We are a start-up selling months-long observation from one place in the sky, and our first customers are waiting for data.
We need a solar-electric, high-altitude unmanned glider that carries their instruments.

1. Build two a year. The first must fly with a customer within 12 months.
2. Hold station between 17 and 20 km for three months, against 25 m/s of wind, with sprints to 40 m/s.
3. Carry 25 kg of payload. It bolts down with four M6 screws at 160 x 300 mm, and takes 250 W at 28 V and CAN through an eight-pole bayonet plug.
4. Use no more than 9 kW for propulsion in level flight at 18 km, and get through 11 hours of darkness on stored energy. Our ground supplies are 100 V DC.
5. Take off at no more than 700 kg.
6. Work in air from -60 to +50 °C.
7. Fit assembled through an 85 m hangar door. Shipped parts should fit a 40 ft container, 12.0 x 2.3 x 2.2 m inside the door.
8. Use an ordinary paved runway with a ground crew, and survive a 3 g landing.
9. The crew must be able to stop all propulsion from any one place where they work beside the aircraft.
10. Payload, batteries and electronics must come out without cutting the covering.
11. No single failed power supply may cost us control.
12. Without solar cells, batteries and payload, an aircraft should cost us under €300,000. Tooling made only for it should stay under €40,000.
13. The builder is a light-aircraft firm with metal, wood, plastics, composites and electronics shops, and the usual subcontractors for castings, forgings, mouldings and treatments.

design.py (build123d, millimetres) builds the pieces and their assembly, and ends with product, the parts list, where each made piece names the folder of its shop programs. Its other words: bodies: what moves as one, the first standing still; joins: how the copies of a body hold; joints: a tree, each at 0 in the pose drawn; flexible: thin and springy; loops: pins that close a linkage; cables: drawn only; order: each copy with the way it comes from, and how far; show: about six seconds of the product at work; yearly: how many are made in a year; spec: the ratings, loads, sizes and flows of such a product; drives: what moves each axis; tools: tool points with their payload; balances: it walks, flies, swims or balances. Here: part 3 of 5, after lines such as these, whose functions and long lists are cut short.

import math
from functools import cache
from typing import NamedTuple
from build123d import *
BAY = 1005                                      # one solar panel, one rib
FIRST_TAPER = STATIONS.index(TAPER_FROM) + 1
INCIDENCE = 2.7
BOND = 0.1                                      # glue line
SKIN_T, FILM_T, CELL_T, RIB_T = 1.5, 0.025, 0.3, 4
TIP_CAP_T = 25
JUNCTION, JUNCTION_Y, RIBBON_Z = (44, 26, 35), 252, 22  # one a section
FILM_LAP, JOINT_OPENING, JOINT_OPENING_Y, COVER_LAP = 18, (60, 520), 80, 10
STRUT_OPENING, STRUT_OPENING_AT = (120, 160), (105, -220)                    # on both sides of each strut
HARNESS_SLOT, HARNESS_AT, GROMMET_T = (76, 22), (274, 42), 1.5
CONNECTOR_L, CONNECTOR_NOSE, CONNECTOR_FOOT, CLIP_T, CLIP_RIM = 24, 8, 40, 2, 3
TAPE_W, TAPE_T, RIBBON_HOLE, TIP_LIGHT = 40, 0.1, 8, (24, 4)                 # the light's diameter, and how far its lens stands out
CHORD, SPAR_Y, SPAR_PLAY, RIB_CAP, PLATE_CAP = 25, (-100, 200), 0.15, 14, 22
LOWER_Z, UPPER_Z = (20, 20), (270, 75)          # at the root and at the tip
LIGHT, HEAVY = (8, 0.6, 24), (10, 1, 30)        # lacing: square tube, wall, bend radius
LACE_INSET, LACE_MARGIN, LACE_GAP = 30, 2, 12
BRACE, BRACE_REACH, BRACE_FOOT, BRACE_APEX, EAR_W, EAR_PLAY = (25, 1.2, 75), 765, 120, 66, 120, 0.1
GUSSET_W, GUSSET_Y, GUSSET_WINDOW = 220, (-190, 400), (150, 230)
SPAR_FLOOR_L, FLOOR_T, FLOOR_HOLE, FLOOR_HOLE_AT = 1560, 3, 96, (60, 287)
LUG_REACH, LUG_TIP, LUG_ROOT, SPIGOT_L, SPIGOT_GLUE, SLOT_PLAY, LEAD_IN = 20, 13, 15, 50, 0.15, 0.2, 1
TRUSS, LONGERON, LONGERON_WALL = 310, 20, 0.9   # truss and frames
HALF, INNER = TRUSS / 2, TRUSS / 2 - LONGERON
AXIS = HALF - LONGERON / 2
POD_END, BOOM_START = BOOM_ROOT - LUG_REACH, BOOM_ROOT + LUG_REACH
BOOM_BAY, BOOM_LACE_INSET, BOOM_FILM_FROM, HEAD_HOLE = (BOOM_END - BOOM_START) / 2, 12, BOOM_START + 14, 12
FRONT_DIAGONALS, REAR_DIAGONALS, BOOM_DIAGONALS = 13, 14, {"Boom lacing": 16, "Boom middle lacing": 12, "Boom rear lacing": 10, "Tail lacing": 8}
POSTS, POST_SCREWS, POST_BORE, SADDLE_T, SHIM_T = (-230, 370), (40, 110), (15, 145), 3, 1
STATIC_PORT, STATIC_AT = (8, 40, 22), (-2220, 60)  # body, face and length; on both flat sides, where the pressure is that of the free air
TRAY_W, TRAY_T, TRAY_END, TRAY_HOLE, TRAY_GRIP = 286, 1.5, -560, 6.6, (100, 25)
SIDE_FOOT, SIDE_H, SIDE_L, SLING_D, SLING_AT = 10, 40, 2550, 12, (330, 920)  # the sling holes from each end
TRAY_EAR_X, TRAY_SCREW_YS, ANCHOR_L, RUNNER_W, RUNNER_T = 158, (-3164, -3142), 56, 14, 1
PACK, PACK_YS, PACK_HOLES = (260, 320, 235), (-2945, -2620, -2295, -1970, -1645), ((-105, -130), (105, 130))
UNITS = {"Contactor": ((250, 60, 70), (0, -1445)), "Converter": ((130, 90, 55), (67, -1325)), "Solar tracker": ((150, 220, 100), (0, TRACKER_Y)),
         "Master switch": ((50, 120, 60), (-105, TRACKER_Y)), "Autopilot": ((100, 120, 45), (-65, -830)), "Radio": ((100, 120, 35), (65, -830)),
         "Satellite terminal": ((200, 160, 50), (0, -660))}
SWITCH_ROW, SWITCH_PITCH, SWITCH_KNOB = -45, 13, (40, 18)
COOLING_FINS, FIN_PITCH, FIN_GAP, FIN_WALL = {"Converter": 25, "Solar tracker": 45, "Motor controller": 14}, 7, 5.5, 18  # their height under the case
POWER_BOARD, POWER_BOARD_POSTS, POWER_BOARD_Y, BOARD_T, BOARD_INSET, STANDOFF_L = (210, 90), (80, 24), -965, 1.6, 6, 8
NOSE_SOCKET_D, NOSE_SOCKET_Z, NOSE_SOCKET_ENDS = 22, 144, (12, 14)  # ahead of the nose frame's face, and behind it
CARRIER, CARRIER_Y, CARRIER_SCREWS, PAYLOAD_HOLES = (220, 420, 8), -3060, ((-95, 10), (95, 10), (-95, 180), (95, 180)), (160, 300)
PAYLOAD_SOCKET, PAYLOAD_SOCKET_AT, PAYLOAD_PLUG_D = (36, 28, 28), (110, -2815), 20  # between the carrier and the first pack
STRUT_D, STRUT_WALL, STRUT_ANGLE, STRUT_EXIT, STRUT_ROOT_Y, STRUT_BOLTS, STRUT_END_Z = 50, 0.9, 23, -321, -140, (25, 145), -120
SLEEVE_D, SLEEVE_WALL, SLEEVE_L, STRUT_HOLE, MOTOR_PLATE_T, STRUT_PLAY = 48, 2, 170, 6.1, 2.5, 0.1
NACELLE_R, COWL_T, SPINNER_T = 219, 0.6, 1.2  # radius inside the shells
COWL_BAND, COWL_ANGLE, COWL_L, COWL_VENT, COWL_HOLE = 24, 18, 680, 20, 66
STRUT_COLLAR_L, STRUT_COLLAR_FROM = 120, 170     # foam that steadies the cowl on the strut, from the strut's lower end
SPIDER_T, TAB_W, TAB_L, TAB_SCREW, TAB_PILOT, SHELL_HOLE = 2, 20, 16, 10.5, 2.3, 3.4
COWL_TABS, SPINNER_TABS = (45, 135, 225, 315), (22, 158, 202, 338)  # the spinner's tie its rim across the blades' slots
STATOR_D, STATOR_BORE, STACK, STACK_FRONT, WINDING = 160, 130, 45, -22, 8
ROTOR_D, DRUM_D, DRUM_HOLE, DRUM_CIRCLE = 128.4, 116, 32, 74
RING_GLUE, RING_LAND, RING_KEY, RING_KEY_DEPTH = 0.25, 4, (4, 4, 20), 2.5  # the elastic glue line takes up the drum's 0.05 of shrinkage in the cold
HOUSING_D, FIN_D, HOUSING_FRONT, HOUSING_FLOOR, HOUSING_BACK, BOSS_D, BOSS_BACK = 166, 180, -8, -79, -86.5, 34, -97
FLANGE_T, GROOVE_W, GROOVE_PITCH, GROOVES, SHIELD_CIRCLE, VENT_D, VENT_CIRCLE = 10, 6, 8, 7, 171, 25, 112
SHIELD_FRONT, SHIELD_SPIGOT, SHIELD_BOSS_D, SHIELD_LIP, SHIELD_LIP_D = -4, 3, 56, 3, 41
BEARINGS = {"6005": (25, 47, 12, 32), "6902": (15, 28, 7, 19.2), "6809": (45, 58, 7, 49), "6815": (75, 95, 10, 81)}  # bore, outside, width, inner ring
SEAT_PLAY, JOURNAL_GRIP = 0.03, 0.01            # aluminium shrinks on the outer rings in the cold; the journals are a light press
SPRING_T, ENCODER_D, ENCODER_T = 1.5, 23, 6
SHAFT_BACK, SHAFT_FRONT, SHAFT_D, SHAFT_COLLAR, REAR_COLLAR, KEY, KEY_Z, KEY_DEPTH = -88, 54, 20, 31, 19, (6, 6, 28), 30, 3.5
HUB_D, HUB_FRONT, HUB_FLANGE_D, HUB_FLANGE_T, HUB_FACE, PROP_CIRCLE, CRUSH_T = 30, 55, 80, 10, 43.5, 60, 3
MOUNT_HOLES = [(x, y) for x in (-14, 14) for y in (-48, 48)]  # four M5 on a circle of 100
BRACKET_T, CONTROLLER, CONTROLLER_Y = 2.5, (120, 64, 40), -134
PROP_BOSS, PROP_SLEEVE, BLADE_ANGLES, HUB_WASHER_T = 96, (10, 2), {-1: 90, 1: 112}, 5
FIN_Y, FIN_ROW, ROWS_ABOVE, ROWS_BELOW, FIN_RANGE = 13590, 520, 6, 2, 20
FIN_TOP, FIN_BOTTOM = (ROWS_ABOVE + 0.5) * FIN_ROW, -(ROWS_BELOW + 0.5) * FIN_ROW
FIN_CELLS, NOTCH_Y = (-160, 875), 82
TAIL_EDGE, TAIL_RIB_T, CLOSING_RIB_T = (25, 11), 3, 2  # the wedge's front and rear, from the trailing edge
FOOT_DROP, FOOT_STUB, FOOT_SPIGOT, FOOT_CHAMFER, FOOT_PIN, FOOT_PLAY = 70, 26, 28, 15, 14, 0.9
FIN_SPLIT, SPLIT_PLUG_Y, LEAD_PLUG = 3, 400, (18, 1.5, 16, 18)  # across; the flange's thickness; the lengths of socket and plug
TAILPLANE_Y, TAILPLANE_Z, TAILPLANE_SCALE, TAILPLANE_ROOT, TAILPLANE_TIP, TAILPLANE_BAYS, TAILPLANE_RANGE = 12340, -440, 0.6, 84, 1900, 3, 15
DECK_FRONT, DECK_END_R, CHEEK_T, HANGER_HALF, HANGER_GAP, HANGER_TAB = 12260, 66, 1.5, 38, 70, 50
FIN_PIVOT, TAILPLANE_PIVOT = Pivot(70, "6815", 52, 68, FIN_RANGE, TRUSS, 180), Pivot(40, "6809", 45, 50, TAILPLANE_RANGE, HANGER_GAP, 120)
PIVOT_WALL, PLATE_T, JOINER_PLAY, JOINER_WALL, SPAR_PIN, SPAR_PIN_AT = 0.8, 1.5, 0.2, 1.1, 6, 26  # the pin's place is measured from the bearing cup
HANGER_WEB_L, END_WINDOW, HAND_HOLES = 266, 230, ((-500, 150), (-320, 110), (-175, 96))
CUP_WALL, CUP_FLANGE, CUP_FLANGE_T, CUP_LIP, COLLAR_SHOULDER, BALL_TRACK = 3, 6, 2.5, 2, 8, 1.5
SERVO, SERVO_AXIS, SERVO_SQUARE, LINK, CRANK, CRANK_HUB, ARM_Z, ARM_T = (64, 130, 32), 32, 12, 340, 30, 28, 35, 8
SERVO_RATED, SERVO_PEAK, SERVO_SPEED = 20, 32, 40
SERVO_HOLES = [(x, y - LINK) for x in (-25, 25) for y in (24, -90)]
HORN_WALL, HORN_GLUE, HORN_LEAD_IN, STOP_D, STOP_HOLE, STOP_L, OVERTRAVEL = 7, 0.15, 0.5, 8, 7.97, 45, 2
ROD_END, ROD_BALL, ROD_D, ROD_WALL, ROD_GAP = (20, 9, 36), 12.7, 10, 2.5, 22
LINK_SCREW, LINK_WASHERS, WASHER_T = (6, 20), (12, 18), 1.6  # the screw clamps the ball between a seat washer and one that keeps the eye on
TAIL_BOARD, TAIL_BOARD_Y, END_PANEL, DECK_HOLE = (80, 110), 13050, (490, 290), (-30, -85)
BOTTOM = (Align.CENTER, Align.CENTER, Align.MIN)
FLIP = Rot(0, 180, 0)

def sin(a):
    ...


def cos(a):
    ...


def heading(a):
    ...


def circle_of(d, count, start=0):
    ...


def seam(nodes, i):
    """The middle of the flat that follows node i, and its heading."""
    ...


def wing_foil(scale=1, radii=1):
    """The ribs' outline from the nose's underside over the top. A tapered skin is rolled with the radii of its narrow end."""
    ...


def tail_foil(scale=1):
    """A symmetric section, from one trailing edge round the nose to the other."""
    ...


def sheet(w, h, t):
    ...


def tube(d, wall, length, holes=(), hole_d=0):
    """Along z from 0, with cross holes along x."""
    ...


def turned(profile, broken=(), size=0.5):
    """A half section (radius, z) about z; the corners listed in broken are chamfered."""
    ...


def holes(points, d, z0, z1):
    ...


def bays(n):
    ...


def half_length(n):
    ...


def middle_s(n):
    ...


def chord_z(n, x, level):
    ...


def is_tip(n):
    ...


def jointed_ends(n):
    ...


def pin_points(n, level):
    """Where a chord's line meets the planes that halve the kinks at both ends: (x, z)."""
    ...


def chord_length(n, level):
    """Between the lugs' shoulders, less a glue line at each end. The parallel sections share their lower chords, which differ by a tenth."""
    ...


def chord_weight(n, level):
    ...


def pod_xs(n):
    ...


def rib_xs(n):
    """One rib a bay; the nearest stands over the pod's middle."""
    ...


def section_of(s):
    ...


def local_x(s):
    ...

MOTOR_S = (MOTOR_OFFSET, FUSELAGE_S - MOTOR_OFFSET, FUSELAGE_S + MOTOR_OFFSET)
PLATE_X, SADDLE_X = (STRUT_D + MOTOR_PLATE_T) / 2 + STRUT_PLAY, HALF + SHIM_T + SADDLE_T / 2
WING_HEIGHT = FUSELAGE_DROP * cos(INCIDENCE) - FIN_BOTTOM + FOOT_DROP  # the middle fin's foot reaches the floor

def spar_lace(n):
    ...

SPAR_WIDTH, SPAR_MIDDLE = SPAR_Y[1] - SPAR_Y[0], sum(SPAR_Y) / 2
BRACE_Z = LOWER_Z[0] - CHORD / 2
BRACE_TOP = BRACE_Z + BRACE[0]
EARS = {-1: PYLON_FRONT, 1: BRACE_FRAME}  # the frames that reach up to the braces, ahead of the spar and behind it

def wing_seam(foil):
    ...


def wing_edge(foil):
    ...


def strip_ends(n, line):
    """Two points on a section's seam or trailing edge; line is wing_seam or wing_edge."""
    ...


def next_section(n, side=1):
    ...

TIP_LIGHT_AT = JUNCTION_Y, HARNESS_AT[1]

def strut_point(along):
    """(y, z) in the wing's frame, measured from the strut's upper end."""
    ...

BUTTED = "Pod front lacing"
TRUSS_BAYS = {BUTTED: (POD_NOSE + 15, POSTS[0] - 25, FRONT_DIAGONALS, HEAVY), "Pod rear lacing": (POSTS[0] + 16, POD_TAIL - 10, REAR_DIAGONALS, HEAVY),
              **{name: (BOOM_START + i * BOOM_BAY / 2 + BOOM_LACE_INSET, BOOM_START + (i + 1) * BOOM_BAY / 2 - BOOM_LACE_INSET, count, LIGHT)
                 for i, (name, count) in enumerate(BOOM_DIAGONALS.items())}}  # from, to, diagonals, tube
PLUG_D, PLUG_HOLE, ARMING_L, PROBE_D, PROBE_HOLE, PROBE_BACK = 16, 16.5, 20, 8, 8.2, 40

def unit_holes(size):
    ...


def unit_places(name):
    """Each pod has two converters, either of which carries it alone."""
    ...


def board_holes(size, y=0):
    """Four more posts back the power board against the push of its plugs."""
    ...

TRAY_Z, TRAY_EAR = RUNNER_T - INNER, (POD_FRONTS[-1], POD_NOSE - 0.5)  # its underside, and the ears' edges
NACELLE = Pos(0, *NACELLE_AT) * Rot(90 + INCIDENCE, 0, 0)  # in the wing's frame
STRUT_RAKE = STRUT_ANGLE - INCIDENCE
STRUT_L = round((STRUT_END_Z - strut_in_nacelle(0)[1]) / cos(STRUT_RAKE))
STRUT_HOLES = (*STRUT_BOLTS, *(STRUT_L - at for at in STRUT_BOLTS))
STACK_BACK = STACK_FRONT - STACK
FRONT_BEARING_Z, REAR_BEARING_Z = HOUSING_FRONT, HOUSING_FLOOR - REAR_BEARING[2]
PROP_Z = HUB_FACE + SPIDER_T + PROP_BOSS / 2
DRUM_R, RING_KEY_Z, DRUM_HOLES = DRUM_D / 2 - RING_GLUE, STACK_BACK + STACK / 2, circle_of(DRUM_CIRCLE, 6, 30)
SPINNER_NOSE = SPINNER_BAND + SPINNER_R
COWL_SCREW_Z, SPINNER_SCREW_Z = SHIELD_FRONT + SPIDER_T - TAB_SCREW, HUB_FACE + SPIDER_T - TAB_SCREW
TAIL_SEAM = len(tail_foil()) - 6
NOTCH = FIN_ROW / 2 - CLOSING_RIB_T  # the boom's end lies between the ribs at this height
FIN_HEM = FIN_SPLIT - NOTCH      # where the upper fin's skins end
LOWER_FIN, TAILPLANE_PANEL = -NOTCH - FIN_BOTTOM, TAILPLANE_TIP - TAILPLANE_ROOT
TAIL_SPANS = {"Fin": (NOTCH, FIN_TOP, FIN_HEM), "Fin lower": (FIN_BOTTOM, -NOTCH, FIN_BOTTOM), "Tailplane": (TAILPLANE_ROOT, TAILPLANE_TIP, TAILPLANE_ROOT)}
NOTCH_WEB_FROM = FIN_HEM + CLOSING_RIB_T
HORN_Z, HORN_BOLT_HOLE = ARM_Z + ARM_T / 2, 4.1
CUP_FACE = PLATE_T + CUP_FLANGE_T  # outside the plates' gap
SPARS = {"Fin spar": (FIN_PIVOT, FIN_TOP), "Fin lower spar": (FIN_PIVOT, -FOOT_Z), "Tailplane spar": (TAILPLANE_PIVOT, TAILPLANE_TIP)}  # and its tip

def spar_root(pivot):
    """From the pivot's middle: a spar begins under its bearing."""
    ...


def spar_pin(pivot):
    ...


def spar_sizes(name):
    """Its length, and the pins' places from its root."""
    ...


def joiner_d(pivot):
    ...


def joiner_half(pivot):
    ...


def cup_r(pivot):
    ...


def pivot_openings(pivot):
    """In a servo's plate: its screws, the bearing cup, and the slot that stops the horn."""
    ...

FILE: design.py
@cache
def make_boom_end_frame():
    """One at each end of the boom: it shares the shear of the pins, or of the cheek, among the longerons."""
    with BuildPart() as part:
        with BuildSketch():
            Rectangle(TRUSS - BOND, TRUSS - BOND)
            with GridLocations(2 * AXIS, 2 * AXIS, 2, 2):
                Rectangle(LONGERON + BOND, LONGERON + BOND, mode=Mode.SUBTRACT)
            RectangleRounded(END_WINDOW, END_WINDOW, 30, mode=Mode.SUBTRACT)
        extrude(amount=RIB_T)
    return part.part


@cache
def make_hanger_web():
    """Makes a channel of the two hangers."""
    return sheet(HANGER_GAP - BOND, HANGER_WEB_L, RIB_T)


@cache
def make_hanger():
    reach = HALF - TAILPLANE_Z
    with BuildPart() as part:
        with BuildSketch():
            Circle(HANGER_HALF)
            Rectangle(2 * HANGER_HALF, reach, align=(Align.CENTER, Align.MAX))
            Rectangle(HANGER_TAB, reach + PLATE_T, align=(Align.CENTER, Align.MAX))
            add(pivot_openings(TAILPLANE_PIVOT), mode=Mode.SUBTRACT)
            with Locations((0, -135), (0, 65 - reach)):
                SlotOverall(90, 44, rotation=90, mode=Mode.SUBTRACT)
            for x, d in ((0, CRANK_HUB), (CRANK, HEAD_HOLE)):  # to the crank's two screws
                with Locations((x, -LINK)):
                    Circle(d / 2, mode=Mode.SUBTRACT)
        extrude(amount=PLATE_T)
    return part.part


@cache
def make_bearing_cup(pivot):
    """z points into the boom from the flange's outer face. The outer ring slips in against the lip, and comes out with its spar."""
    (_, outside, width, _), r = BEARINGS[pivot.bearing], cup_r(pivot)
    seat, lip = (outside + SEAT_PLAY) / 2, outside / 2 - CUP_LIP
    return turned([(seat, 0), (r + CUP_FLANGE, 0), (r + CUP_FLANGE, CUP_FLANGE_T), (r, CUP_FLANGE_T), (r, width + CUP_LIP),
                   (lip, width + CUP_LIP), (lip, width), (seat, width)], (0, 4))


@cache
def make_collar(pivot):
    """The bearing's journal; its glue line takes up the drawn tube's tolerance."""
    inside, _, width, ring = BEARINGS[pivot.bearing]
    bore, journal, length = pivot.spar / 2 + HORN_GLUE, (inside + JOURNAL_GRIP) / 2, COLLAR_SHOULDER + width
    return turned([(bore, 0), (ring / 2, 0), (ring / 2, COLLAR_SHOULDER), (journal, COLLAR_SHOULDER), (journal, length), (bore, length)], (4, 5), 0.4)


def horn_flats(pivot):
    return pivot.spar + 2 * HORN_WALL


def horn_outline(pivot):
    with BuildSketch() as outline:
        RegularPolygon(horn_flats(pivot) / 2, 8, major_radius=False, rotation=22.5)
        SlotCenterPoint((pivot.arm / 2, 0), (pivot.arm, 0), 16)
        SlotCenterPoint((0, -pivot.stop / 2), (0, -pivot.stop), 18)
    return outline.sketch


@cache
def make_horn(pivot):
    """Bonded to the joiner, so that it has no play; the cross screw clocks it, and holds if the bond should fail."""
    with BuildPart() as part:
        extrude(horn_outline(pivot), amount=ARM_T)
        Hole(joiner_d(pivot) / 2 + HORN_GLUE)
        chamfer(part.faces().sort_by(Axis.Z)[-1].inner_wires()[0].edges(), HORN_LEAD_IN)
        add(holes([(pivot.arm, 0)], LINK_SCREW[0], 0, ARM_T) + holes([(0, -pivot.stop)], STOP_HOLE, 0, ARM_T), mode=Mode.SUBTRACT)
        with Locations(Plane((0, 0, ARM_T / 2), z_dir=heading(45))):
            Cylinder(HORN_BOLT_HOLE / 2, horn_flats(pivot) + 2, mode=Mode.SUBTRACT)
    return part.part


def crank_outline():
    with BuildSketch() as outline:
        Circle(CRANK_HUB / 2)
        SlotCenterPoint((CRANK / 2, 0), (CRANK, 0), 16)
    return outline.sketch


@cache
def make_crank():
    """Its screw draws it on to the servo's square, which is a light press."""
    with BuildPart() as part:
        extrude(crank_outline(), amount=ARM_T)
        Box(SERVO_SQUARE, SERVO_SQUARE, 3 * ARM_T, mode=Mode.SUBTRACT)
        add(holes([(CRANK, 0)], LINK_SCREW[0], 0, ARM_T), mode=Mode.SUBTRACT)  # M6
    return part.part


ROD_L, ROD_THREAD = LINK - 2 * ROD_GAP, 18


@cache
def make_pushrod():
    with BuildPart() as part:
        add(tube(ROD_D, ROD_WALL, ROD_L))
        add(holes([(0, 0)], 6, 0, ROD_THREAD) + holes([(0, 0)], 6, ROD_L - ROD_THREAD, ROD_L), mode=Mode.SUBTRACT)  # M6
    return part.part


@cache
def make_end_panel():
    return sheet(*END_PANEL, CELL_T)


# ================================================================ bought parts
CAP_HEADS = {3: (5.5, 2.5), 4: (7, 3), 5: (8.5, 4), 6: (10, 5), 8: (13, 6)}       # ISO 4762: head, key
BUTTON_HEADS = {4: (7.6, 2.2, 2.5), 6: (10.5, 3.3, 4), 8: (14, 4.4, 5)}             # ISO 7380: head, height, key
LOCK_NUTS = {4: (7, 3.2, 5), 5: (8, 4.7, 6.2), 6: (10, 5.2, 7)}                     # ISO 10511: flats, hexagon, height
SHOULDER_SCREWS = {6: (5, 8, 10, 4.5, 3), 8: (6, 11, 13, 5.5, 4)}                   # ISO 7379: thread, its length, head, height, key


def screw(profile, key, depth):
    with BuildPart() as part:
        add(turned(profile))
        with BuildSketch(Plane.XY.offset(profile[-1][1])):
            RegularPolygon(key / 2, 6, major_radius=False)
        extrude(amount=-depth, mode=Mode.SUBTRACT)
    return part.part


def shank(d, length):
    return [(0, -length), (0.4 * d, -length), (d / 2, 0.1 * d - length), (d / 2, 0)]


@cache
def make_cap_screw(d, length):
    head, key = CAP_HEADS[d]
    return screw([*shank(d, length), (head / 2, 0), (head / 2, 0.9 * d), (head / 2 - 0.1 * d, d), (0, d)], key, 0.55 * d)


@cache
def make_button_screw(d, length):
    head, high, key = BUTTON_HEADS[d]
    return screw([*shank(d, length), (head / 2, 0), (head / 2, 0.15 * high), (0.45 * head, 0.4 * high), (0.24 * head, high), (0, high)], key * 0.9, 0.6 * high)


@cache
def make_tapping_screw(length):
    with BuildPart() as part:
        add(turned([(0, -length), (0.3, -length), (1.45, 2.3 - length), (1.45, 0), (2.75, 0), (2.75, 1.4), (1.8, 2.4), (0, 2.4)]))
        with Locations((0, 0, 2.4)), PolarLocations(0, 2, angular_range=180):
            Box(2.8, 0.7, 2.4, mode=Mode.SUBTRACT)
    return part.part

@cache
def make_shoulder_screw(d, length):
    """z = 0 is the shoulder's end."""
    thread, tip, head, high, key = SHOULDER_SCREWS[d]
    return screw([*shank(thread, tip), (d / 2 - 0.01, 0), (d / 2 - 0.01, length), (head / 2, length), (head / 2, length + high), (0, length + high)], key, 2.5)


@cache
def make_lock_nut(d):
    flats, body, high = LOCK_NUTS[d]
    with BuildPart() as part:
        with BuildSketch():
            RegularPolygon(flats / 2, 6, major_radius=False)
        extrude(amount=body)
        Cylinder(0.46 * flats, high, align=BOTTOM)
        Hole(d / 2)
    return part.part


@cache
def make_ring(bore, outside, width):
    with BuildPart() as part:
        Cylinder(outside / 2, width, align=BOTTOM)
        if bore:
            Hole(bore / 2)
    return part.part


def raceway(r, width, track):
    return [(r, 0), *([(r, width / 4), (r + track, width / 2), (r, 0.75 * width)] if track else []), (r, width)]


@cache
def make_inner_ring(bearing, track=0):
    bore, _, width, land = bearing
    return turned([(bore / 2, 0), *raceway(land / 2, width, track), (bore / 2, width)])


@cache
def make_outer_ring(bearing, track=0):
    _, outside, width, land = bearing
    return turned([(outside / 2, 0), *raceway(land / 2 + 0.05, width, track), (outside / 2, width)])


@cache
def make_stop_pin():
    return turned([(0, 0), (STOP_D / 2, 0), (STOP_D / 2, STOP_L), (0, STOP_L)], (1, 2), 0.8)


@cache
def make_key(key):
    with BuildPart() as part:
        with BuildSketch():
            SlotOverall(key[2], key[0], rotation=90)
        extrude(amount=key[1])
    return part.part


@cache
def make_magnet_ring():
    with BuildPart() as part:
        add(make_ring(DRUM_D, ROTOR_D, STACK + 2))
        Box(DRUM_R - RING_KEY_DEPTH + RING_KEY[1] + 0.3, RING_KEY[0], STACK + 2, align=(Align.MIN, Align.CENTER, Align.MIN), mode=Mode.SUBTRACT)
    return part.part


@cache
def make_stator():
    outer, inner = STATOR_D / 2 - 0.02, STATOR_BORE / 2
    return turned([(inner, 0), (inner + 1.5, 0), (inner + 1.5, -WINDING), (outer - 3, -WINDING), (outer - 3, 0), (outer, 0), (outer, STACK),
                   (outer - 3, STACK), (outer - 3, STACK + WINDING), (inner + 1.5, STACK + WINDING), (inner + 1.5, STACK), (inner, STACK)], (2, 3, 8, 9), 2)


UNIT_THREAD, PLUG = 12, (14, 8)


@cache
def make_unit(size, tapped=None, d=4, fins=0, rows=(0,)):
    """A cased unit with tapped holes in its base and rows of keyed sockets on its lid; its fins stand under it, along y."""
    with BuildPart() as part:
        with BuildSketch():
            RectangleRounded(*size[:2], 6)
        extrude(amount=size[2])
        chamfer(part.faces().sort_by(Axis.Z)[-1].edges(), 2)
        with Locations(*((0, y, size[2]) for y in rows)):
            Box(size[0] - 10, *PLUG, align=BOTTOM)
        if fins:
            with GridLocations(FIN_PITCH, 0, (size[0] - 2 * FIN_WALL) // FIN_PITCH, 1):
                Box(FIN_GAP, size[1], fins, align=BOTTOM, mode=Mode.SUBTRACT)
        add(holes(tapped or unit_holes(size), d, 0, UNIT_THREAD), mode=Mode.SUBTRACT)
    return part.part


@cache
def make_master_switch():
    size = UNITS["Master switch"][0]
    with BuildPart() as part:
        add(make_unit(size, rows=(SWITCH_ROW,)))
        with Locations((0, -SWITCH_ROW / 3, size[2])):
            Cylinder(SWITCH_KNOB[0] / 2, SWITCH_KNOB[1] / 3, align=BOTTOM)
            Box(SWITCH_KNOB[0] / 4, SWITCH_KNOB[0] - 4, SWITCH_KNOB[1], align=BOTTOM)
    return part.part


SERVO_BOSS_D, SERVO_SEAT, SERVO_PLUG, SERVO_GRIP, SERVO_THREAD = 20, 8, 10, 0.02, 14
SERVO_END = ARM_Z + ARM_T - 0.3  # short of the crank's face, so that the washer clamps the crank


@cache
def make_servo_case():
    """The output's axis is z; the lead's socket is at the far end."""
    w, length, high = SERVO
    with BuildPart() as part:
        with BuildSketch():
            with Locations((0, SERVO_AXIS - length / 2)):
                RectangleRounded(w, length, 5)
        extrude(amount=high)
        with Locations(Pos(0, SERVO_AXIS - length, high / 2) * Rot(90, 0, 0)):
            Cylinder(7, SERVO_PLUG, align=BOTTOM)
        add(holes([(0, 0)], SERVO_BOSS_D + 0.1, high - SERVO_SEAT, high) + holes([(x, y + LINK) for x, y in SERVO_HOLES], 4, 0, UNIT_THREAD), mode=Mode.SUBTRACT)
    return part.part


@cache
def make_servo_output():
    with BuildPart() as part:
        add(holes([(0, 0)], SERVO_BOSS_D, SERVO[2] - SERVO_SEAT + 0.05, ARM_Z))
        with Locations((0, 0, ARM_Z)):
            Box(SERVO_SQUARE + SERVO_GRIP, SERVO_SQUARE + SERVO_GRIP, SERVO_END - ARM_Z, align=BOTTOM)
        chamfer(part.faces().sort_by(Axis.Z)[-1].edges(), 0.4)
        add(holes([(0, 0)], 5, SERVO_END - SERVO_THREAD, SERVO_END), mode=Mode.SUBTRACT)
    return part.part


@cache
def make_rod_end():
    """The eye's axis is z, and the M6 shank points along x."""
    eye, _, reach = ROD_END
    with BuildPart() as part:
        Cylinder(eye / 2, 6.75)
        with Locations(Pos(eye / 2 - 2, 0, 0) * Rot(0, 90, 0)):
            Cylinder(3, reach - eye / 2 + 2, align=BOTTOM)
        Sphere(ROD_BALL / 2 + 0.02, mode=Mode.SUBTRACT)
    return part.part


@cache
def make_rod_ball():
    with BuildPart() as part:
        Sphere(ROD_BALL / 2)
        Cylinder(ROD_BALL, ROD_END[1], mode=Mode.INTERSECT)
        Hole(LINK_SCREW[0] / 2 + 0.02)
    return part.part


@cache
def make_harness_socket():
    """Its foot is bonded to a rib or a frame, at z = 0; the leads leave toward -z."""
    w, h = HARNESS_SLOT
    with BuildPart() as part:
        with BuildSketch():
            Rectangle(w / 3, CONNECTOR_FOOT, align=(Align.CENTER, Align.MAX))
        extrude(amount=CLIP_T)
        with BuildSketch():
            RectangleRounded(w, h, 3)
        extrude(amount=CONNECTOR_L)
        with BuildSketch(Plane.XY.offset(CONNECTOR_L)):
            RectangleRounded(w - 4, h - 4, 1)
        extrude(amount=-CONNECTOR_NOSE, mode=Mode.SUBTRACT)
    return part.part


@cache
def make_harness_plug():
    """As it sits in the socket."""
    w, h = HARNESS_SLOT
    with BuildPart() as part:
        for inset, depth in ((0, CONNECTOR_L), (2 + BOND, 1 - CONNECTOR_NOSE)):
            with BuildSketch(Plane.XY.offset(CONNECTOR_L)):
                RectangleRounded(w - 2 * inset, h - 2 * inset, 3 - inset)
            extrude(amount=depth)
    return part.part


@cache
def make_harness_clip():
    w, h = HARNESS_SLOT
    with BuildPart() as part:
        with BuildSketch():
            SlotOverall(w + 2 * CLIP_RIM, h + 2 * CLIP_RIM)
            Rectangle(w / 3, CONNECTOR_FOOT, align=(Align.CENTER, Align.MAX))
            SlotOverall(w, h, mode=Mode.SUBTRACT)
        extrude(amount=CLIP_T)
    return part.part


@cache
def make_round_socket(plug, d, flange_d):
    """It stands in a hole of d, under a flange that lies on z = 0."""
    across, flange_t, length, _ = plug
    bore, floor = across / 2 - 3, flange_t - CONNECTOR_NOSE
    return turned([(0, -length), (d / 2, -length), (d / 2, 0), (flange_d / 2, 0), (flange_d / 2, flange_t), (bore, flange_t), (bore, floor), (0, floor)], (1,))


@cache
def make_round_plug(plug):
    """As it sits in its socket."""
    across, seat, _, length = plug
    nose, tip = across / 2 - 3 - BOND, seat + 1 - CONNECTOR_NOSE
    return turned([(0, tip), (nose, tip), (nose, seat), (across / 2, seat), (across / 2, seat + length), (0, seat + length)], (1, 4))


SLEEVE_BORE, LEAD_FLANGE = SLEEVE_D - 2 * SLEEVE_WALL - 2 * BOND, LEAD_PLUG[0] + 4


@cache
def make_static_port():
    d, face, length = STATIC_PORT
    return turned([(0.5, -length), (d / 2, -length), (d / 2, 0), (face / 2, 0), (face / 2 - 2, 0.5), (0.5, 0.5)])


@cache
def make_harness_grommet():
    with BuildPart() as part:
        for rim, depth in ((GROMMET_T, -SADDLE_T - 1), (2 * GROMMET_T, GROMMET_T)):
            with BuildSketch():
                SlotOverall(*(size + 2 * rim for size in HARNESS_SLOT))
                SlotOverall(*HARNESS_SLOT, mode=Mode.SUBTRACT)
            extrude(amount=depth)
    return part.part


@cache
def make_junction_box():
    return sheet(*JUNCTION)


@cache
def make_spar_plug(pivot):
    outside = pivot.spar / 2 - PIVOT_WALL - 0.05
    return turned([(0, 0), (outside, 0), (outside, -10), (outside - 1, -10), (outside - 1, -1), (0, -1)], (2,))


@cache
def make_arming_plug():
    return turned([(0, -6), (7, -6), (7, -2), (11, -2), (11, 0), (PLUG_D / 2, 0), (PLUG_D / 2, ARMING_L), (0, ARMING_L)])


@cache
def make_nose_socket():
    (ahead, behind), r = NOSE_SOCKET_ENDS, NOSE_SOCKET_D / 2
    return turned([(0, -behind), (r, -behind), (r, 0), (r + 3, 0), (r + 3, 2), (r, 2), (r, ahead), (0, ahead)], (1, 6))


@cache
def make_payload_socket():
    """Its foot is bonded to the tray; its lead enters from above, and the payload's plug from -x."""
    with BuildPart() as part:
        Box(*PAYLOAD_SOCKET, align=BOTTOM)
        with BuildSketch(Plane.YZ.offset(-PAYLOAD_SOCKET[0] / 2)):
            with Locations((0, PAYLOAD_SOCKET[2] / 2)):
                Circle(PAYLOAD_PLUG_D / 2)
        extrude(amount=CONNECTOR_NOSE, mode=Mode.SUBTRACT)
    return part.part


@cache
def make_tip_light():
    (d, lens), face = TIP_LIGHT, TIP_CAP_T
    return turned([(0, 0), (d / 2, 0), (d / 2, face), (d / 2 - lens, face + lens), (0, face + lens)], (1,))


@cache
def make_air_probe():
    return turned([(0, -PROBE_BACK), (PROBE_D / 2, -PROBE_BACK), (PROBE_D / 2, 0), (7, 0), (7, 2), (PROBE_D / 2, 2), (PROBE_D / 2, 44), (1.5, 50), (0, 50)])


# ================================================================ layout: where each copy goes, what holds it, and in which order
PLACES, BODIES, JOINS, ORDER, JOINTS, LOOPS, DRIVES = {}, {"airframe": []}, [], [], [], [], []
UPRIGHT = Location(Plane.YZ)   # a flat piece across the span
ACROSS = Location(Plane.XZ)    # a flat piece across a fuselage, its z forward
X, Y, Z = Vector(1, 0, 0), Vector(0, 1, 0), Vector(0, 0, 1)
LOCKED, PATCHED = ", thread lock", ", nylon patch"  # liquid thread lock would crack the packs' polycarbonate cases
TOP_RPM = 1150
SIDES = {-1: "left", 0: "centre", 1: "right"}


def aimed(origin, z_dir, x_dir):
    return Location(Plane(origin, x_dir=x_dir, z_dir=z_dir))


def point(frame, *at):
    return [round(v, 3) for v in (frame * Pos(*at)).position]


def way(frame, direction):
    return [round(v, 6) for v in (frame * Pos(direction)).position - frame.position]


def put(piece, at, body="airframe", glued=()):
    PLACES.setdefault(piece, []).append(at)
    name = f"{piece}-{len(PLACES[piece])}"
    if body != "airframe":
        BODIES.setdefault(body, []).append(name)
    JOINS.extend([name, other, "glue"] for other in glued)
    return name


class Steps(list):
    """Steps of the order, with their directions given in one frame."""

    def __init__(self, frame):
        super().__init__()
        self.frame = frame

    def fit(self, copies, direction=None, travel=100, frame=None):
        copies = [copies] if isinstance(copies, str) else list(copies)
        self.append({"put": copies} if direction is None else {"put": copies, "from": way(frame or self.frame, direction), "travel": travel})
        return copies[0] if len(copies) == 1 else copies

    def lead(self, copy, *moves):
        self.append({"put": [copy], "path": [way(self.frame, move) for move in moves]})
        return copy

    def group(self, name):
        ORDER.append({"group": name, "steps": list(self)})
        return "@" + name


def bolt(steps, d, length, heads, grip):
    """Shear bolts, only nipped up, and their lock nuts; each head's frame lies on the work with z out of it."""
    steps.fit([put(f"Screw M{d}x{length}", at) for at in heads], Z, length + 10, heads[0])
    steps.fit([put(f"Lock nut M{d}", at * Pos(0, 0, -grip) * FLIP) for at in heads], -Z, 15, heads[0])


def pin(steps, d, length, heads, body="airframe"):
    """Shoulder screws as long as the work is wide, so that it bears on the ground shoulder alone and is not squeezed, and their lock nuts."""
    ends = [at * Pos(0, 0, -length) for at in heads]
    steps.fit([put(f"Shoulder screw {d}x{length}", at, body) for at in ends], Z, length + 20, heads[0])
    steps.fit([put(f"Lock nut M{SHOULDER_SCREWS[d][0]}", at * FLIP, body) for at in ends], -Z, 15, heads[0])


def screws(steps, piece, heads, body="airframe", travel=30):
    steps.fit([put(piece, at, body) for at in heads], Z, travel, heads[0])


def section_frame(n, side):
    at = Pos(0, 0, WING_HEIGHT) * Rot(-INCIDENCE, 0, 0)
    for k in range(1, n + 1):
        at = at * next_section(k - 1, side)
    return at


def station_frame(s):
    side = 1 if s >= 0 else -1
    return section_frame(section_of(abs(s)), side) * Pos(side * local_x(abs(s)), 0, 0)


def junction_face(n):
    """The side of its first rib that a section's junction box is on; the centre section has a connector on the other."""
    return -1 if n else 1


def junction_frame(n, side):
    return section_frame(n, side) * Pos(side * (rib_xs(n)[0] + junction_face(n) * (RIB_T + JUNCTION[0]) / 2), JUNCTION_Y, 0.5)


def on_rib(n, side, x, way=1):
    """The harness's place on a rib's outer (1) or inner face, with z out of it and y up."""
    return section_frame(n, side) * aimed((side * (x + way * RIB_T / 2), *HARNESS_AT), side * way * X, side * way * Y)


def connector_frame(n, side):
    """At the outer end of section n."""
    return on_rib(n, side, rib_xs(n)[-1])


def strip_frame(n, side, line):
    """The middle of a strip that runs along a section; its x lies along the skin."""
    root, tip = (Vector(side * at.X, at.Y, at.Z) for at in strip_ends(n, line))
    along, h = side * (tip - root).normalized(), line(wing_foil())[1]
    aft = Vector(0, cos(h), sin(h))
    return section_frame(n, side) * aimed((root + tip) / 2, along, aft - along * along.dot(aft))


def kind(name, n, side=None):
    """The tapered sections have pieces of their own."""
    return name if n < FIRST_TAPER else f"{name} {'ABC'[n - FIRST_TAPER]}" + (f" {SIDES[side]}" if side else "")


FILMS = {0: "Centre film", 1: "Inner motor film", 2: "Plain film", 3: "Plain film", 4: "Outer motor film", 5: "Saddle film",
         6: "Wing film A", 7: "Wing film B", 8: "Wing film C"}


def strip_name(name, n):
    return name if n < FIRST_TAPER else f"Taper {name.lower()}"


BRACES = {}


def chord_name(n, level):
    if level == LOWER_Z:
        return kind("Lower chord", n)
    return "Pod upper chord" if n == FIRST_TAPER - 1 else "Light upper chord" if n < FIRST_TAPER and chord_weight(n, level) == "Light" else kind("Upper chord", n)


def lacing_name(n, title, end=None):
    if n < FIRST_TAPER:
        return f"Light {title.lower()}" if spar_lace(n) == LIGHT else title
    return kind(title, n) + {None: "", -1: " inner", 1: " outer"}[end]


def wing_section(n, side, name):
    """Truss, ribs, lugs and underside of one section. Returns its group, its forks' places, and what its skins are bonded to.
    The webs are lapped on the chords' outer sides, the other two lacings on the sides that face each other."""
    frame = section_frame(n, side)
    steps, top, reach, lap, chords, lines = Steps(frame), Steps(frame), half_length(n) - LACE_INSET, (CHORD + spar_lace(n)[0]) / 2 + BOND, {}, {}
    flat = {}
    for level, inward, bench in ((LOWER_Z, 1, steps), (UPPER_Z, -1, top)):
        root, tip = (Vector(side * x, 0, z) for x, z in pin_points(n, level))
        out = (tip - root).normalized()
        start = LUG_REACH + BOND if is_tip(n) else ((tip - root).length - chord_length(n, level)) / 2
        lines[level] = root, tip, out
        chords[level] = [put(chord_name(n, level), frame * aimed(root + out * start + Y * y, out, Y)) for y in SPAR_Y]
        flat[level] = {end: put(lacing_name(n, "Spar lacing"), frame * aimed((side * end * reach, 0, chord_z(n, end * reach, level) + inward * lap), end * Y.cross(out), -end * out),
                                glued=chords[level]) for end in (-1, 1)}
        bench.fit(flat[level].values())
        bench.fit(chords[level], -inward * Z)
    pods = [frame * Pos(side * x, 0, 0) for x in pod_xs(n)]
    for at, x in zip(pods, pod_xs(n)):
        over_it = [piece for end, piece in flat[LOWER_Z].items() if end * x > -SPAR_FLOOR_L / 2]
        steps.fit(put("Spar floor", at * Pos(0, SPAR_MIDDLE, LOWER_Z[0] + CHORD / 2 - FLOOR_T), glued=over_it + chords[LOWER_Z]), -Z)
    for y, way, pair in zip(SPAR_Y, (-1, 1), zip(*chords.values())):
        steps.fit([put(lacing_name(n, "Spar web", end), frame * aimed((side * end * reach, y + way * lap, 0), side * end * Y, -side * end * X), glued=pair) for end in (-1, 1)], way * Y)
    steps.fit(top.group(f"{name} top"), Z)
    all_chords = chords[LOWER_Z] + chords[UPPER_Z]

    def threaded(piece, x, thickness):
        return put(piece, frame * Pos(side * x - thickness / 2, 0, 0) * UPRIGHT, glued=all_chords)

    ribs = [threaded("Pod rib" if x in pod_xs(n) else "Rib" if n < FIRST_TAPER else f"{kind('Rib', n)}{i + 1}", x, RIB_T) for i, x in enumerate(rib_xs(n))]
    plates = [threaded("Motor plate" if n < FIRST_TAPER else ("Taper motor plate inner", "Taper motor plate outer")[hand > 0],
                       local_x(s) + hand * PLATE_X, MOTOR_PLATE_T) for s in MOTOR_S if section_of(s) == n for hand in (-1, 1)]
    saddles = {hand: threaded("Saddle", x + side * hand * SADDLE_X, SADDLE_T) for x in pod_xs(n) for hand in (-1, 1)}
    steps.fit([*ribs, *plates, *saddles.values()], lines[LOWER_Z][2], 2 * half_length(n))
    for at, x in zip(pods, pod_xs(n)):
        braces = {way: put(title, at * Pos(0, 0, BRACE_Z + BRACE[0] / 2), glued=[ribs[rib_xs(n).index(x)]]) for way, title in zip(EARS, ("Front brace", "Rear brace"))}
        steps.lead(braces[-1], -Z * (BRACE_TOP + 5), -Y * 500)
        steps.fit(braces[1], -Z, 400)
        steps.fit([put("Brace gusset", at * Pos(hand * (BRACE_REACH - GUSSET_W / 2), 0, BRACE_Z - BOND - FLOOR_T), glued=[*braces.values(), *chords[LOWER_Z]]) for hand in (-1, 1)], -Z)
        BRACES[side if n else 0] = braces
        for hand, saddle in saddles.items():
            steps.fit(put("Harness grommet", at * aimed((hand * (SADDLE_X + SADDLE_T / 2), *HARNESS_AT), hand * X, Y), glued=[saddle]), hand * X, 20)
    forks = []
    for level, (root, tip, out) in lines.items():
        for end, outward in ((root, -out), (tip, out))[:1 if is_tip(n) else 2]:
            seats = [frame * aimed(end + Y * y, outward, Y) for y in SPAR_Y]
            steps.fit([put(f"{chord_weight(n, level)} {'fork' if outward.X > 0 else 'tongue'} lug", at, glued=[chord]) for at, chord in zip(seats, chords[level])], outward)
            if outward.X > 0:
                forks.append(seats)
    over = Pos() if side > 0 else FLIP
    edge = steps.fit(put(strip_name("Trailing edge", n), strip_frame(n, side, wing_edge), glued=ribs if n < FIRST_TAPER else ()), Y)
    batten = steps.fit(put(strip_name("Batten", n), strip_frame(n, side, wing_seam), glued=ribs), Y, 30, strip_frame(n, side, wing_seam))
    steps.fit([put("Harness clip", on_rib(n, side, x), glued=[rib]) for x, rib in list(zip(rib_xs(n), ribs))[1:-1] if x not in pod_xs(n)], side * X, 20)
    for way, rib in ((1, ribs[-1]), (-1, ribs[0]))[:0 if is_tip(n) else 1 if n else 2]:
        steps.fit(put("Harness socket", connector_frame(n, side * way), glued=[rib]), side * way * X, 100)
    steps.fit(put("Junction box", junction_frame(n, side), glued=ribs[:1]), junction_face(n) * side * X, 200)
    film = steps.fit(put(FILMS[n], frame * Pos(0, 0, -FILM_T * (side > 0)) * over, glued=[*ribs, edge]), -Z, 400)
    return steps.group(name), forks, (ribs, film, batten, edge)


def cover_section(steps, n, side, ribs, film, batten, edge):
    frame, reach = section_frame(n, side), half_length(n) - (JOINT_OPENING[0] + COVER_LAP + BOND) / 2
    steps.fit([put("Joint cover", frame * Pos(side * way * reach, JOINT_OPENING_Y, -2 * FILM_T), glued=[film])
               for way in jointed_ends(n)], -Z, 50, frame)
    for x in (local_x(s) for s in MOTOR_S if section_of(s) == n):
        steps.fit([put("Strut cover", frame * Pos(side * x + hand * STRUT_OPENING_AT[0], STRUT_OPENING_AT[1], -2 * FILM_T), glued=[film]) for hand in (-1, 1)], -Z, 15, frame)
    nose = steps.fit(put(kind("Leading edge", n, side), frame, glued=[*ribs, film, batten]), -Y, 300, frame)
    top = steps.fit(put(kind("Top skin", n, side), frame, glued=[*ribs, batten, edge, nose]), Z, 400, frame)
    steps.fit([put("Wing panel" if n < FIRST_TAPER else f"Wing panel {bay + 1} {SIDES[side]}", frame * Pos(side * ((bay + 0.5) * BAY - middle_s(n)), 0, 0),
                   glued=[top, nose] if n < FIRST_TAPER else [top])
               for bay in range(*bays(n))], Z, 400, frame)
    if is_tip(n):
        cap = steps.fit(put("Tip cap", frame * Pos(side * (half_length(n) + TIP_CAP_T / 2) - TIP_CAP_T / 2, 0, 0) * UPRIGHT, glued=ribs[-1:]), side * X, 100, frame)
        steps.fit(put(f"Tip light {SIDES[side]}", frame * aimed((side * half_length(n), *TIP_LIGHT_AT), side * X, Y), glued=[cap]), side * X, 50, frame)
    return nose, top


def bearing(steps, size, at, body, direction):
    rings = [put(f"Bearing {size} outer ring", at), put(f"Bearing {size} inner ring", at, body)]
    steps.fit(rings, direction, 80, at)
    return rings


def drive(s, hand, name, rotor_body):
    """Motor, cowl and strut, built on the bench."""
    wing = station_frame(s)
    frame = wing * NACELLE
    spin = frame * Rot(0, 0, BLADE_ANGLES[hand])
    rotor = Steps(frame)
    shaft = rotor.fit(put("Rotor shaft", spin, rotor_body))
    rotor.fit(put("Rotor key", spin * aimed((DRUM_R - RING_KEY_DEPTH, 0, RING_KEY_Z), X, Y), rotor_body), X, 30, spin)
    ring = rotor.fit(put("Motor rotor", spin * Pos(0, 0, STACK_BACK - 1), rotor_body, [shaft]), Z, 120)
    rotor.fit(put("Encoder magnet", spin * Pos(0, 0, SHAFT_BACK), rotor_body, [shaft]), -Z, 20)
    for size, z, direction in (("6005", FRONT_BEARING_Z, Z), ("6902", REAR_BEARING_Z, -Z)):
        JOINS.append([bearing(rotor, size, frame * Pos(0, 0, z), rotor_body, direction)[1], shaft, "press"])
    steps = Steps(frame)
    housing = steps.fit(put("Motor housing", frame))
    stator = steps.fit(put("Motor stator", frame * Pos(0, 0, STACK_BACK), glued=[housing]), Z)
    steps.fit(put("Wave spring", frame * Pos(0, 0, REAR_BEARING_Z - SPRING_T)), Z)
    steps.fit(rotor.group(f"{name} rotor"), Z)
    steps.fit(put("End shield", frame), Z)
    steps.fit(put("Motor encoder", frame * Pos(0, 0, BOSS_BACK), glued=[housing]), -Z, 20)
    spider = steps.fit(put("Cowl spider", frame * Pos(0, 0, SHIELD_FRONT)), Z)
    steps.fit(put("Baffle", frame * Pos(0, 0, SHIELD_FRONT + SPIDER_T), glued=[spider]), Z)
    screws(steps, "Screw M4x14" + LOCKED, [frame * Pos(x, y, SHIELD_FRONT + SPIDER_T) for x, y in circle_of(SHIELD_CIRCLE, 6)])
    steps.fit(put("Motor controller", frame * Pos(0, CONTROLLER_Y, SHIELD_FRONT) * FLIP), -Z)
    screws(steps, "Button screw M4x10" + LOCKED, [frame * Pos(-x, y + CONTROLLER_Y, SHIELD_FRONT + SPIDER_T) for x, y in unit_holes(CONTROLLER)])
    steps.fit(put("Key", spin * aimed((SHAFT_D / 2 - KEY_DEPTH, 0, KEY_Z), X, Y), rotor_body), X, 30, spin)
    steps.fit(put("Propeller hub", spin, rotor_body), Z, 60)
    steps.fit(put("Hub washer", spin * Pos(0, 0, HUB_FRONT), rotor_body), Z, 20)
    screws(steps, "Screw M8x25" + LOCKED, [spin * Pos(0, 0, HUB_FRONT + HUB_WASHER_T)], rotor_body)
    steps.fit([put(f"Motor bracket {SIDES[side]}", frame) for side in (-1, 1)], -Z)
    screws(steps, "Screw M5x10" + LOCKED, [frame * Pos(x, y, HOUSING_BACK - BRACKET_T) * FLIP for x, y in MOUNT_HOLES], travel=15)
    axis = wing * aimed((0, *strut_point(0)), (0, -cos(STRUT_ANGLE), -sin(STRUT_ANGLE)), X)
    tubes = Steps(axis)
    strut = tubes.fit(put("Strut", axis))
    sleeve = tubes.fit(put("Strut sleeve", axis, glued=[strut]), -Z, SLEEVE_L + 10)
    tubes.fit(put("Strut sleeve", axis * Pos(0, 0, STRUT_L) * Rot(180, 0, 0), glued=[strut]), Z, SLEEVE_L + 10)
    steps.fit(tubes.group(f"{name} strut"), -Z, 250, axis)
    grip = STRUT_D + 2 * BRACKET_T
    bolt(steps, 6, 65, [axis * aimed((grip / 2, 0, z), X, Y) for z in STRUT_HOLES[2:]], grip)
    shell = Steps(frame)
    cowl = shell.fit(put("Cowl", frame * Pos(0, 0, -COWL_L)))
    shell.fit(put("Scoop", frame, glued=[cowl]), -Y, 50)
    steps.lead(shell.group(f"{name} cowl"), -Z * (TAB_L + 3), Vector(0, sin(STRUT_RAKE), -cos(STRUT_RAKE)) * (STRUT_L + 100))
    for a in COWL_TABS:
        screws(steps, "Tapping screw 2.9x6.5", [frame * aimed(heading(a) * (NACELLE_R + COWL_T) + Z * COWL_SCREW_Z, heading(a), Z)])
    steps.fit(put("Strut collar", axis * Pos(0, 0, STRUT_L - STRUT_COLLAR_FROM - STRUT_COLLAR_L), glued=[strut]), -Z, STRUT_L, axis)
    steps.fit(put("Strut socket", axis * FLIP, glued=[sleeve]), -Z, 20, axis)
    steps.fit(put("Strut plug", axis * FLIP), -Z, 20, axis)  # the wing's leads have the slack to be plugged in outside it
    JOINTS.append({"name": rotor_body, "type": "hinge", "on": "airframe", "moves": rotor_body, "at": point(frame, 0, 0, 0), "axis": way(frame, Z)})
    DRIVES.append({"joint": rotor_body, "by": [stator, ring], "rated": 25, "peak": 40, "speed": 6 * TOP_RPM})
    return steps.group(name), axis, spin


def fit_propeller(steps, spin, hand, body):
    steps.fit(put("Spinner spider", spin * Pos(0, 0, HUB_FACE), body), Z, 50, spin)
    bench = Steps(spin)
    blades = bench.fit(put(f"Propeller {SIDES[hand]}", spin * Pos(0, 0, PROP_Z), body))
    bench.fit([put("Propeller sleeve", spin * Pos(x, y, PROP_Z - PROP_BOSS / 2), body, [blades]) for x, y in circle_of(PROP_CIRCLE, 6, 30)], Z, PROP_BOSS + 10)
    steps.fit(bench.group(f"{body} blades"), Z, 100, spin)
    steps.fit(put("Crush plate", spin * Pos(0, 0, PROP_Z + PROP_BOSS / 2), body), Z, 30, spin)
    screws(steps, "Screw M5x110" + LOCKED, [spin * Pos(x, y, PROP_Z + PROP_BOSS / 2 + CRUSH_T) for x, y in circle_of(PROP_CIRCLE, 6, 30)], body, 120)
    steps.fit(put("Spinner", spin * Pos(0, 0, SPINNER_NOSE) * FLIP, body), Z, 250, spin)
    for a in SPINNER_TABS:
        screws(steps, "Tapping screw 2.9x6.5", [spin * aimed(heading(a) * (NACELLE_R + SPINNER_T) + Z * SPINNER_SCREW_Z, heading(a), Z)], body)


def truss(frame, name, longerons, lacings):
    """Four longerons, given as (piece, start) below and above, and their lacing. Each lapped face begins on another longeron, so that their bends pass each other.
    Returns the steps, the longerons by their corner, and the first lacing of each side."""
    steps, top = Steps(frame), Steps(frame)
    tubes = {(x, z): put(piece, frame * aimed((x * AXIS, start, z * AXIS), Y, X)) for z, (piece, start) in zip((-1, 1), longerons) for x in (-1, 1)}

    def face(across, level):
        pair, names = [tubes[(level, end) if across == X else (end, level)] for end in (-1, 1)], []
        for piece in lacings:
            start, size = TRUSS_BAYS[piece][0], TRUSS_BAYS[piece][3][0]
            reach, normal = (INNER - BOND - size / 2, across * level) if piece != BUTTED else (HALF - size / 2 if across == X else AXIS, across)
            names.append(put(piece, frame * aimed(across * level * reach + Y * start, normal, Y), glued=pair))
        return names

    for level, bench in ((-1, steps), (1, top)):
        bench.fit(face(Z, level))
        for x in (-1, 1):
            bench.fit(tubes[x, level], x * X)
    sides = {hand: face(X, hand) for hand in (-1, 1)}
    steps.fit(sides[-1] + sides[1], Z)
    steps.fit(top.group(f"{name} top"), Z)
    return steps, tubes, {hand: names[0] for hand, names in sides.items()}


def boom_bay(frame, name, bay):
    return truss(frame, name, [("Boom longeron", BOOM_START + bay * BOOM_BAY)] * 2, list(BOOM_DIAGONALS)[2 * bay:2 * bay + 2])[:2]


def mount_board(steps, piece, size, at, plate):
    """at lies on the far face of the plate that the standoffs are pressed into."""
    standoffs = steps.fit([put("Standoff M3x8", at * Pos(x, y, 0)) for x, y in board_holes(size)], -Z, 20, at)
    JOINS.extend([name, plate, "press"] for name in standoffs)
    steps.fit(put(piece, at * Pos(0, 0, STANDOFF_L)), Z, 40, at)
    screws(steps, "Screw M3x6" + LOCKED, [at * Pos(x, y, STANDOFF_L + BOARD_T) for x, y in board_holes(size)])


LINKS = {"Radio": 0, "Satellite terminal": -1}  # each in another pod, on another supply
CARRIERS = []


def pack_ys(side):
    """The outer pods carry five packs and the middle one four, with the payload: so the weights offset much of the wing's bending."""
    return PACK_YS if side else PACK_YS[1:]


def units_in(side):
    return [(name, size, at) for name, (size, _) in UNITS.items() if LINKS.get(name, side) == side for at in unit_places(name)]


def drawer(frame, side):
    base = frame * Pos(0, 0, TRAY_Z)
    steps, floor = Steps(base), base * Pos(0, 0, TRAY_T)
    tray = steps.fit(put("Tray", base))
    steps.fit([put("Drawer runner", base * over, glued=[tray]) for over in (Pos(0, 0, -RUNNER_T), FLIP)], -Z)
    steps.fit([put("Drawer side", floor * aimed((hand * TRAY_W / 2, TRAY_END - SIDE_L * (hand > 0), 0), hand * Y, -hand * X), glued=[tray]) for hand in (-1, 1)], Z)
    mount_board(steps, "Power board", POWER_BOARD, base * Pos(0, POWER_BOARD_Y, 0), tray)
    steps.fit([put("Battery pack", floor * Pos(0, y, 0)) for y in pack_ys(side)] + [put(name, floor * Pos(*at)) for name, _, at in units_in(side)], Z, 300)
    screws(steps, "Button screw M6x12" + PATCHED, [base * Pos(x, y + at, 0) * FLIP for at in pack_ys(side) for x, y in PACK_HOLES])
    screws(steps, "Button screw M4x10" + LOCKED, [base * Pos(x + at[0], y + at[1], 0) * FLIP for _, size, at in units_in(side) for x, y in unit_holes(size)])
    if side == 0:
        CARRIERS.append((steps.fit(put("Payload carrier", floor * Pos(0, CARRIER_Y, 0)), Z, 300), point(floor, 0, CARRIER_Y, CARRIER[2])))
        screws(steps, "Button screw M6x8" + LOCKED, [base * Pos(x, y + CARRIER_Y, 0) * FLIP for x, y in CARRIER_SCREWS])
        steps.fit(put("Payload socket", floor * Pos(*PAYLOAD_SOCKET_AT), glued=[tray]), Z, 300)
    return steps.group(f"{SIDES[side]} drawer")

def servo(steps, pivot, name):
    """Screws a servo with its crank to the plate that is there."""
    axis, crank = pivot * Pos(0, -LINK, 0), f"{name} crank"
    unit = [put("Servo case", axis), put("Servo output", axis, crank)]
    steps.fit(unit, Z, 60, pivot)
    screws(steps, "Button screw M4x10" + LOCKED, [pivot * Pos(x, y, -PLATE_T) * FLIP for x, y in SERVO_HOLES])
    JOINS.append([steps.fit(put("Crank", axis * Pos(0, 0, ARM_Z), crank), Z, 30, pivot), unit[1], "press"])
    steps.fit(put("Washer M5", axis * Pos(0, 0, ARM_Z + ARM_T), crank), Z, 20, pivot)
    screws(steps, "Screw M5x12" + LOCKED, [axis * Pos(0, 0, ARM_Z + ARM_T + 1.2)], crank)
    return unit


PIVOT_PIECES = {FIN_PIVOT: ("Fin joiner", "Fin bearing cup", "Fin horn", "Fin collar"), TAILPLANE_PIVOT: ("Tailplane joiner", "Bearing cup", "Horn", "Collar")}
CLOCKED = Rot(0, 0, 45)  # the cross holes of joiner, spars and horn


def cup_frame(pivot, sizes, end):
    """end: -1 on the servo's plate, 1 on the other."""
    return pivot * Pos(0, 0, sizes.gap / 2 + end * (sizes.gap / 2 + CUP_FACE)) * (FLIP if end > 0 else Pos())


def pivot_joint(steps, pivot, sizes, name, plates, unit):
    """Bearing cups, joiner, horn and pushrod of one tail surface, between two plates."""
    steps.frame, top, flats, gap = pivot, ARM_Z + ARM_T, horn_flats(sizes), sizes.gap
    joiner_piece, cup_piece, horn_piece, _ = PIVOT_PIECES[sizes]
    steps.fit(put(cup_piece, cup_frame(pivot, sizes, -1), glued=plates[:1]), -Z, 30)
    arm = Steps(pivot)
    horn = arm.fit(put(horn_piece, pivot * Pos(0, 0, ARM_Z), name))
    JOINS.append([arm.fit(put("Stop pin", pivot * Pos(0, -sizes.stop, top - STOP_L), name), -Z, 20), horn, "press"])
    steps.lead(arm.group(f"{name} horn"), Z * 12, Y * 200)
    steps.fit(put(joiner_piece, pivot * Pos(0, 0, gap / 2 - joiner_half(sizes)) * CLOCKED, name, [horn]), Z, joiner_half(sizes) + gap)
    head = pivot * CLOCKED * aimed((flats / 2, 0, HORN_Z), X, Z)
    screws(steps, f"Screw M4x{flats + 6}", [head], name, flats + 16)
    steps.fit(put("Lock nut M4", head * Pos(0, 0, -flats) * FLIP, name), -Z, 10, head)
    link, rod, level = Steps(pivot), f"{name} pushrod", top + WASHER_T + ROD_END[1] / 2
    eyes, arms = (Vector(sizes.arm, 0, level), Vector(CRANK, -LINK, level)), (name, f"{name} crank")
    along = (eyes[1] - eyes[0]).normalized()
    link.fit(put("Pushrod", pivot * aimed((eyes[0] + eyes[1] - along * ROD_L) / 2, along, Z), rod))
    for eye, inward, body in zip(eyes, (along, -along), arms):
        link.fit([put("Rod end", pivot * aimed(eye, Z, inward), rod), put("Rod end ball", pivot * Pos(eye), body)], -inward, 30)
        steps.fit(put("Washer M6", pivot * Pos(eye.X, eye.Y, top), body), Z, 10)
    steps.lead(link.group(rod), Z * 2, -along * 2 * LINK)
    for eye, body in zip(eyes, arms):
        steps.fit(put("Large washer M6", pivot * Pos(eye) * Pos(0, 0, ROD_END[1] / 2), body), Z, 10)
        screws(steps, "Screw M{}x{}".format(*LINK_SCREW) + LOCKED, [pivot * Pos(eye) * Pos(0, 0, ROD_END[1] / 2 + WASHER_T)], body, 25)
    steps.fit(put(cup_piece, cup_frame(pivot, sizes, 1), glued=plates[1:]), Z, sizes.overlap + 20)
    hinge = {"type": "hinge", "axis": way(pivot, Z)}
    JOINTS.extend([{"name": name, "on": "airframe", "moves": name, "at": point(pivot, 0, 0, gap / 2), "range": [-sizes.swing, sizes.swing], **hinge},
                   {"name": f"{name} crank", "on": "airframe", "moves": f"{name} crank", "at": point(pivot, 0, -LINK, ARM_Z), **hinge},
                   {"name": rod, "on": f"{name} crank", "moves": rod, "at": point(pivot, *eyes[1]), **hinge}])
    LOOPS.append({"between": [rod, name], "at": point(pivot, *eyes[0]), "axis": hinge["axis"]})
    DRIVES.append({"joint": name, "by": unit, "rated": SERVO_RATED * sizes.arm // CRANK, "peak": SERVO_PEAK * sizes.arm // CRANK, "speed": SERVO_SPEED * CRANK // sizes.arm})


def fin_frame(frame):
    return frame * Pos(0, FIN_Y, 0) * Rot(0, -90, 0)


def surface_frame(bench, body, name, pivot, end, scale, ribs):
    """Spar, ribs, battens and trailing edge of one half of a surface, on the bench. ribs: (piece, middle, thickness) from the root outward.
    Returns the spar's frame, and the spar, the ribs, the two battens and the edge."""
    surface, sizes, foil, way = bench.frame, SPARS[f"{name} spar"][0], tail_foil(scale), math.copysign(1, ribs[-1][1])
    axis = pivot * Pos(0, 0, sizes.gap / 2) * CLOCKED * Rot(90 - 90 * end, 0, 0) * Pos(0, 0, spar_root(sizes))
    spar = bench.fit(put(f"{name} spar", axis, body))
    threaded = bench.fit([put(piece, surface * Pos(x - t / 2, 0, 0) * UPRIGHT, body, [spar]) for piece, x, t in ribs], way * X, abs(ribs[-1][1]))
    start, tip, hem = (way * abs(x) if name == "Tailplane" else x for x in TAIL_SPANS[name])
    at, h = seam(foil, TAIL_SEAM)
    seats = [surface * Pos((start + tip) / 2, 0, 0) * over * UPRIGHT * Pos(at) * Rot(0, 0, h) for over in (Pos(), FLIP)]
    battens = [bench.fit(put(f"{name} batten", seat, body, threaded[1:-1]), Y, 30, seat) for seat in seats]
    edge = bench.fit(put(f"{name} trailing edge", surface * Pos((hem + tip) / 2, foil[-1][0].X, 0) * UPRIGHT, body), Y, 30)
    return axis, spar, threaded, battens, edge


def rig(steps, bench, title, body, pivot, sizes, end, axis, spar):
    """The half gets its bearing, slides on to the joiner, and is pinned."""
    seat = cup_frame(pivot, sizes, end)
    collar = bench.fit(put(PIVOT_PIECES[sizes][3], seat * Pos(0, 0, -COLLAR_SHOULDER), body, [spar]), Z, 40, seat)
    JOINS.append([bearing(bench, sizes.bearing, seat, body, Z)[1], collar, "press"])
    steps.fit(bench.group(title), Z, 2 * joiner_half(sizes), axis)
    pin(steps, SPAR_PIN, sizes.spar, [axis * aimed((sizes.spar / 2, 0, spar_pin(sizes) - spar_root(sizes)), X, Y)], body)


def fin(steps, frame, body):
    surface, pivot, thin = fin_frame(frame), fin_pivot(frame), CLOSING_RIB_T
    split = surface * aimed((-NOTCH, SPLIT_PLUG_Y, 0), X, Y)
    sides = (-1, Pos()), (1, FLIP)

    def ribs(root_piece, way, rows):
        return [(root_piece, way * (NOTCH + thin / 2), thin), *(("Fin rib", way * (row + 0.5) * FIN_ROW, TAIL_RIB_T) for row in range(1, rows)),
                ("Fin end rib", way * ((rows + 0.5) * FIN_ROW - thin / 2), thin)]

    def panels(bench, rows, side, over, cover):
        bench.fit([put("Fin short panel" if row == 0 else "Fin panel", surface * Pos(row * FIN_ROW, 0, 0) * over, body, [cover]) for row in rows], -side * Z, 200)

    bench = Steps(surface)
    axis, spar, held, battens, edge = surface_frame(bench, body, "Fin lower", pivot, -1, 1, ribs("Fin socket rib", -1, ROWS_BELOW))
    bench.fit(put("Fin socket", split, body, held[:1]), X, 30)
    nose = bench.fit(put("Fin lower leading edge", surface, body, held + battens), -Y, 60)
    for (side, over), batten in zip(sides, battens):
        cover = bench.fit(put("Fin lower skin", surface * Pos(FIN_BOTTOM + LOWER_FIN / 2, 0, 0) * over, body, [*held, batten, edge, nose]), -side * Z, 200)
        panels(bench, range(-ROWS_BELOW, 0), side, over, cover)
    foot = axis * Pos(0, 0, spar_sizes("Fin lower spar")[0]) * Rot(180, 0, 0)
    bench.fit(put("Fin foot", foot, body), -Z, 40, foot)
    pin(bench, SPAR_PIN, FIN_PIVOT.spar, [foot * aimed((FIN_PIVOT.spar / 2, 0, FOOT_PIN), X, Y)], body)
    rig(steps, bench, f"{body} lower", body, pivot, FIN_PIVOT, -1, axis, spar)
    bench = Steps(surface)
    axis, spar, held, battens, edge = surface_frame(bench, body, "Fin", pivot, 1, 1, ribs("Fin end rib", 1, ROWS_ABOVE))
    bench.fit(put("Fin plug", axis * Pos(0, 0, spar_sizes("Fin spar")[0]), body, [spar]), X, 20)
    web = bench.fit(put("Notch web", surface * aimed(((NOTCH + NOTCH_WEB_FROM) / 2, NOTCH_Y, 0), Y, X), body, held[:1]), Z, 200)
    short = bench.fit(put("Fin short rib", surface * Pos(FIN_HEM, 0, 0) * UPRIGHT, body, [web]), -X, 30)
    bench.fit(put("Fin lead plug", split, body, [short]), -X, 30)
    nose = bench.fit(put("Fin upper leading edge", surface, body, held + battens), -Y, 60)
    for (side, over), batten in zip(sides, battens):
        cover = bench.fit(put(f"Fin skin {SIDES[side]}", surface * over, body, [*held, short, web, batten, edge, nose]), -side * Z, 200)
        panels(bench, range(ROWS_ABOVE + 1), side, over, cover)
    rig(steps, bench, f"{body} upper", body, pivot, FIN_PIVOT, 1, axis, spar)
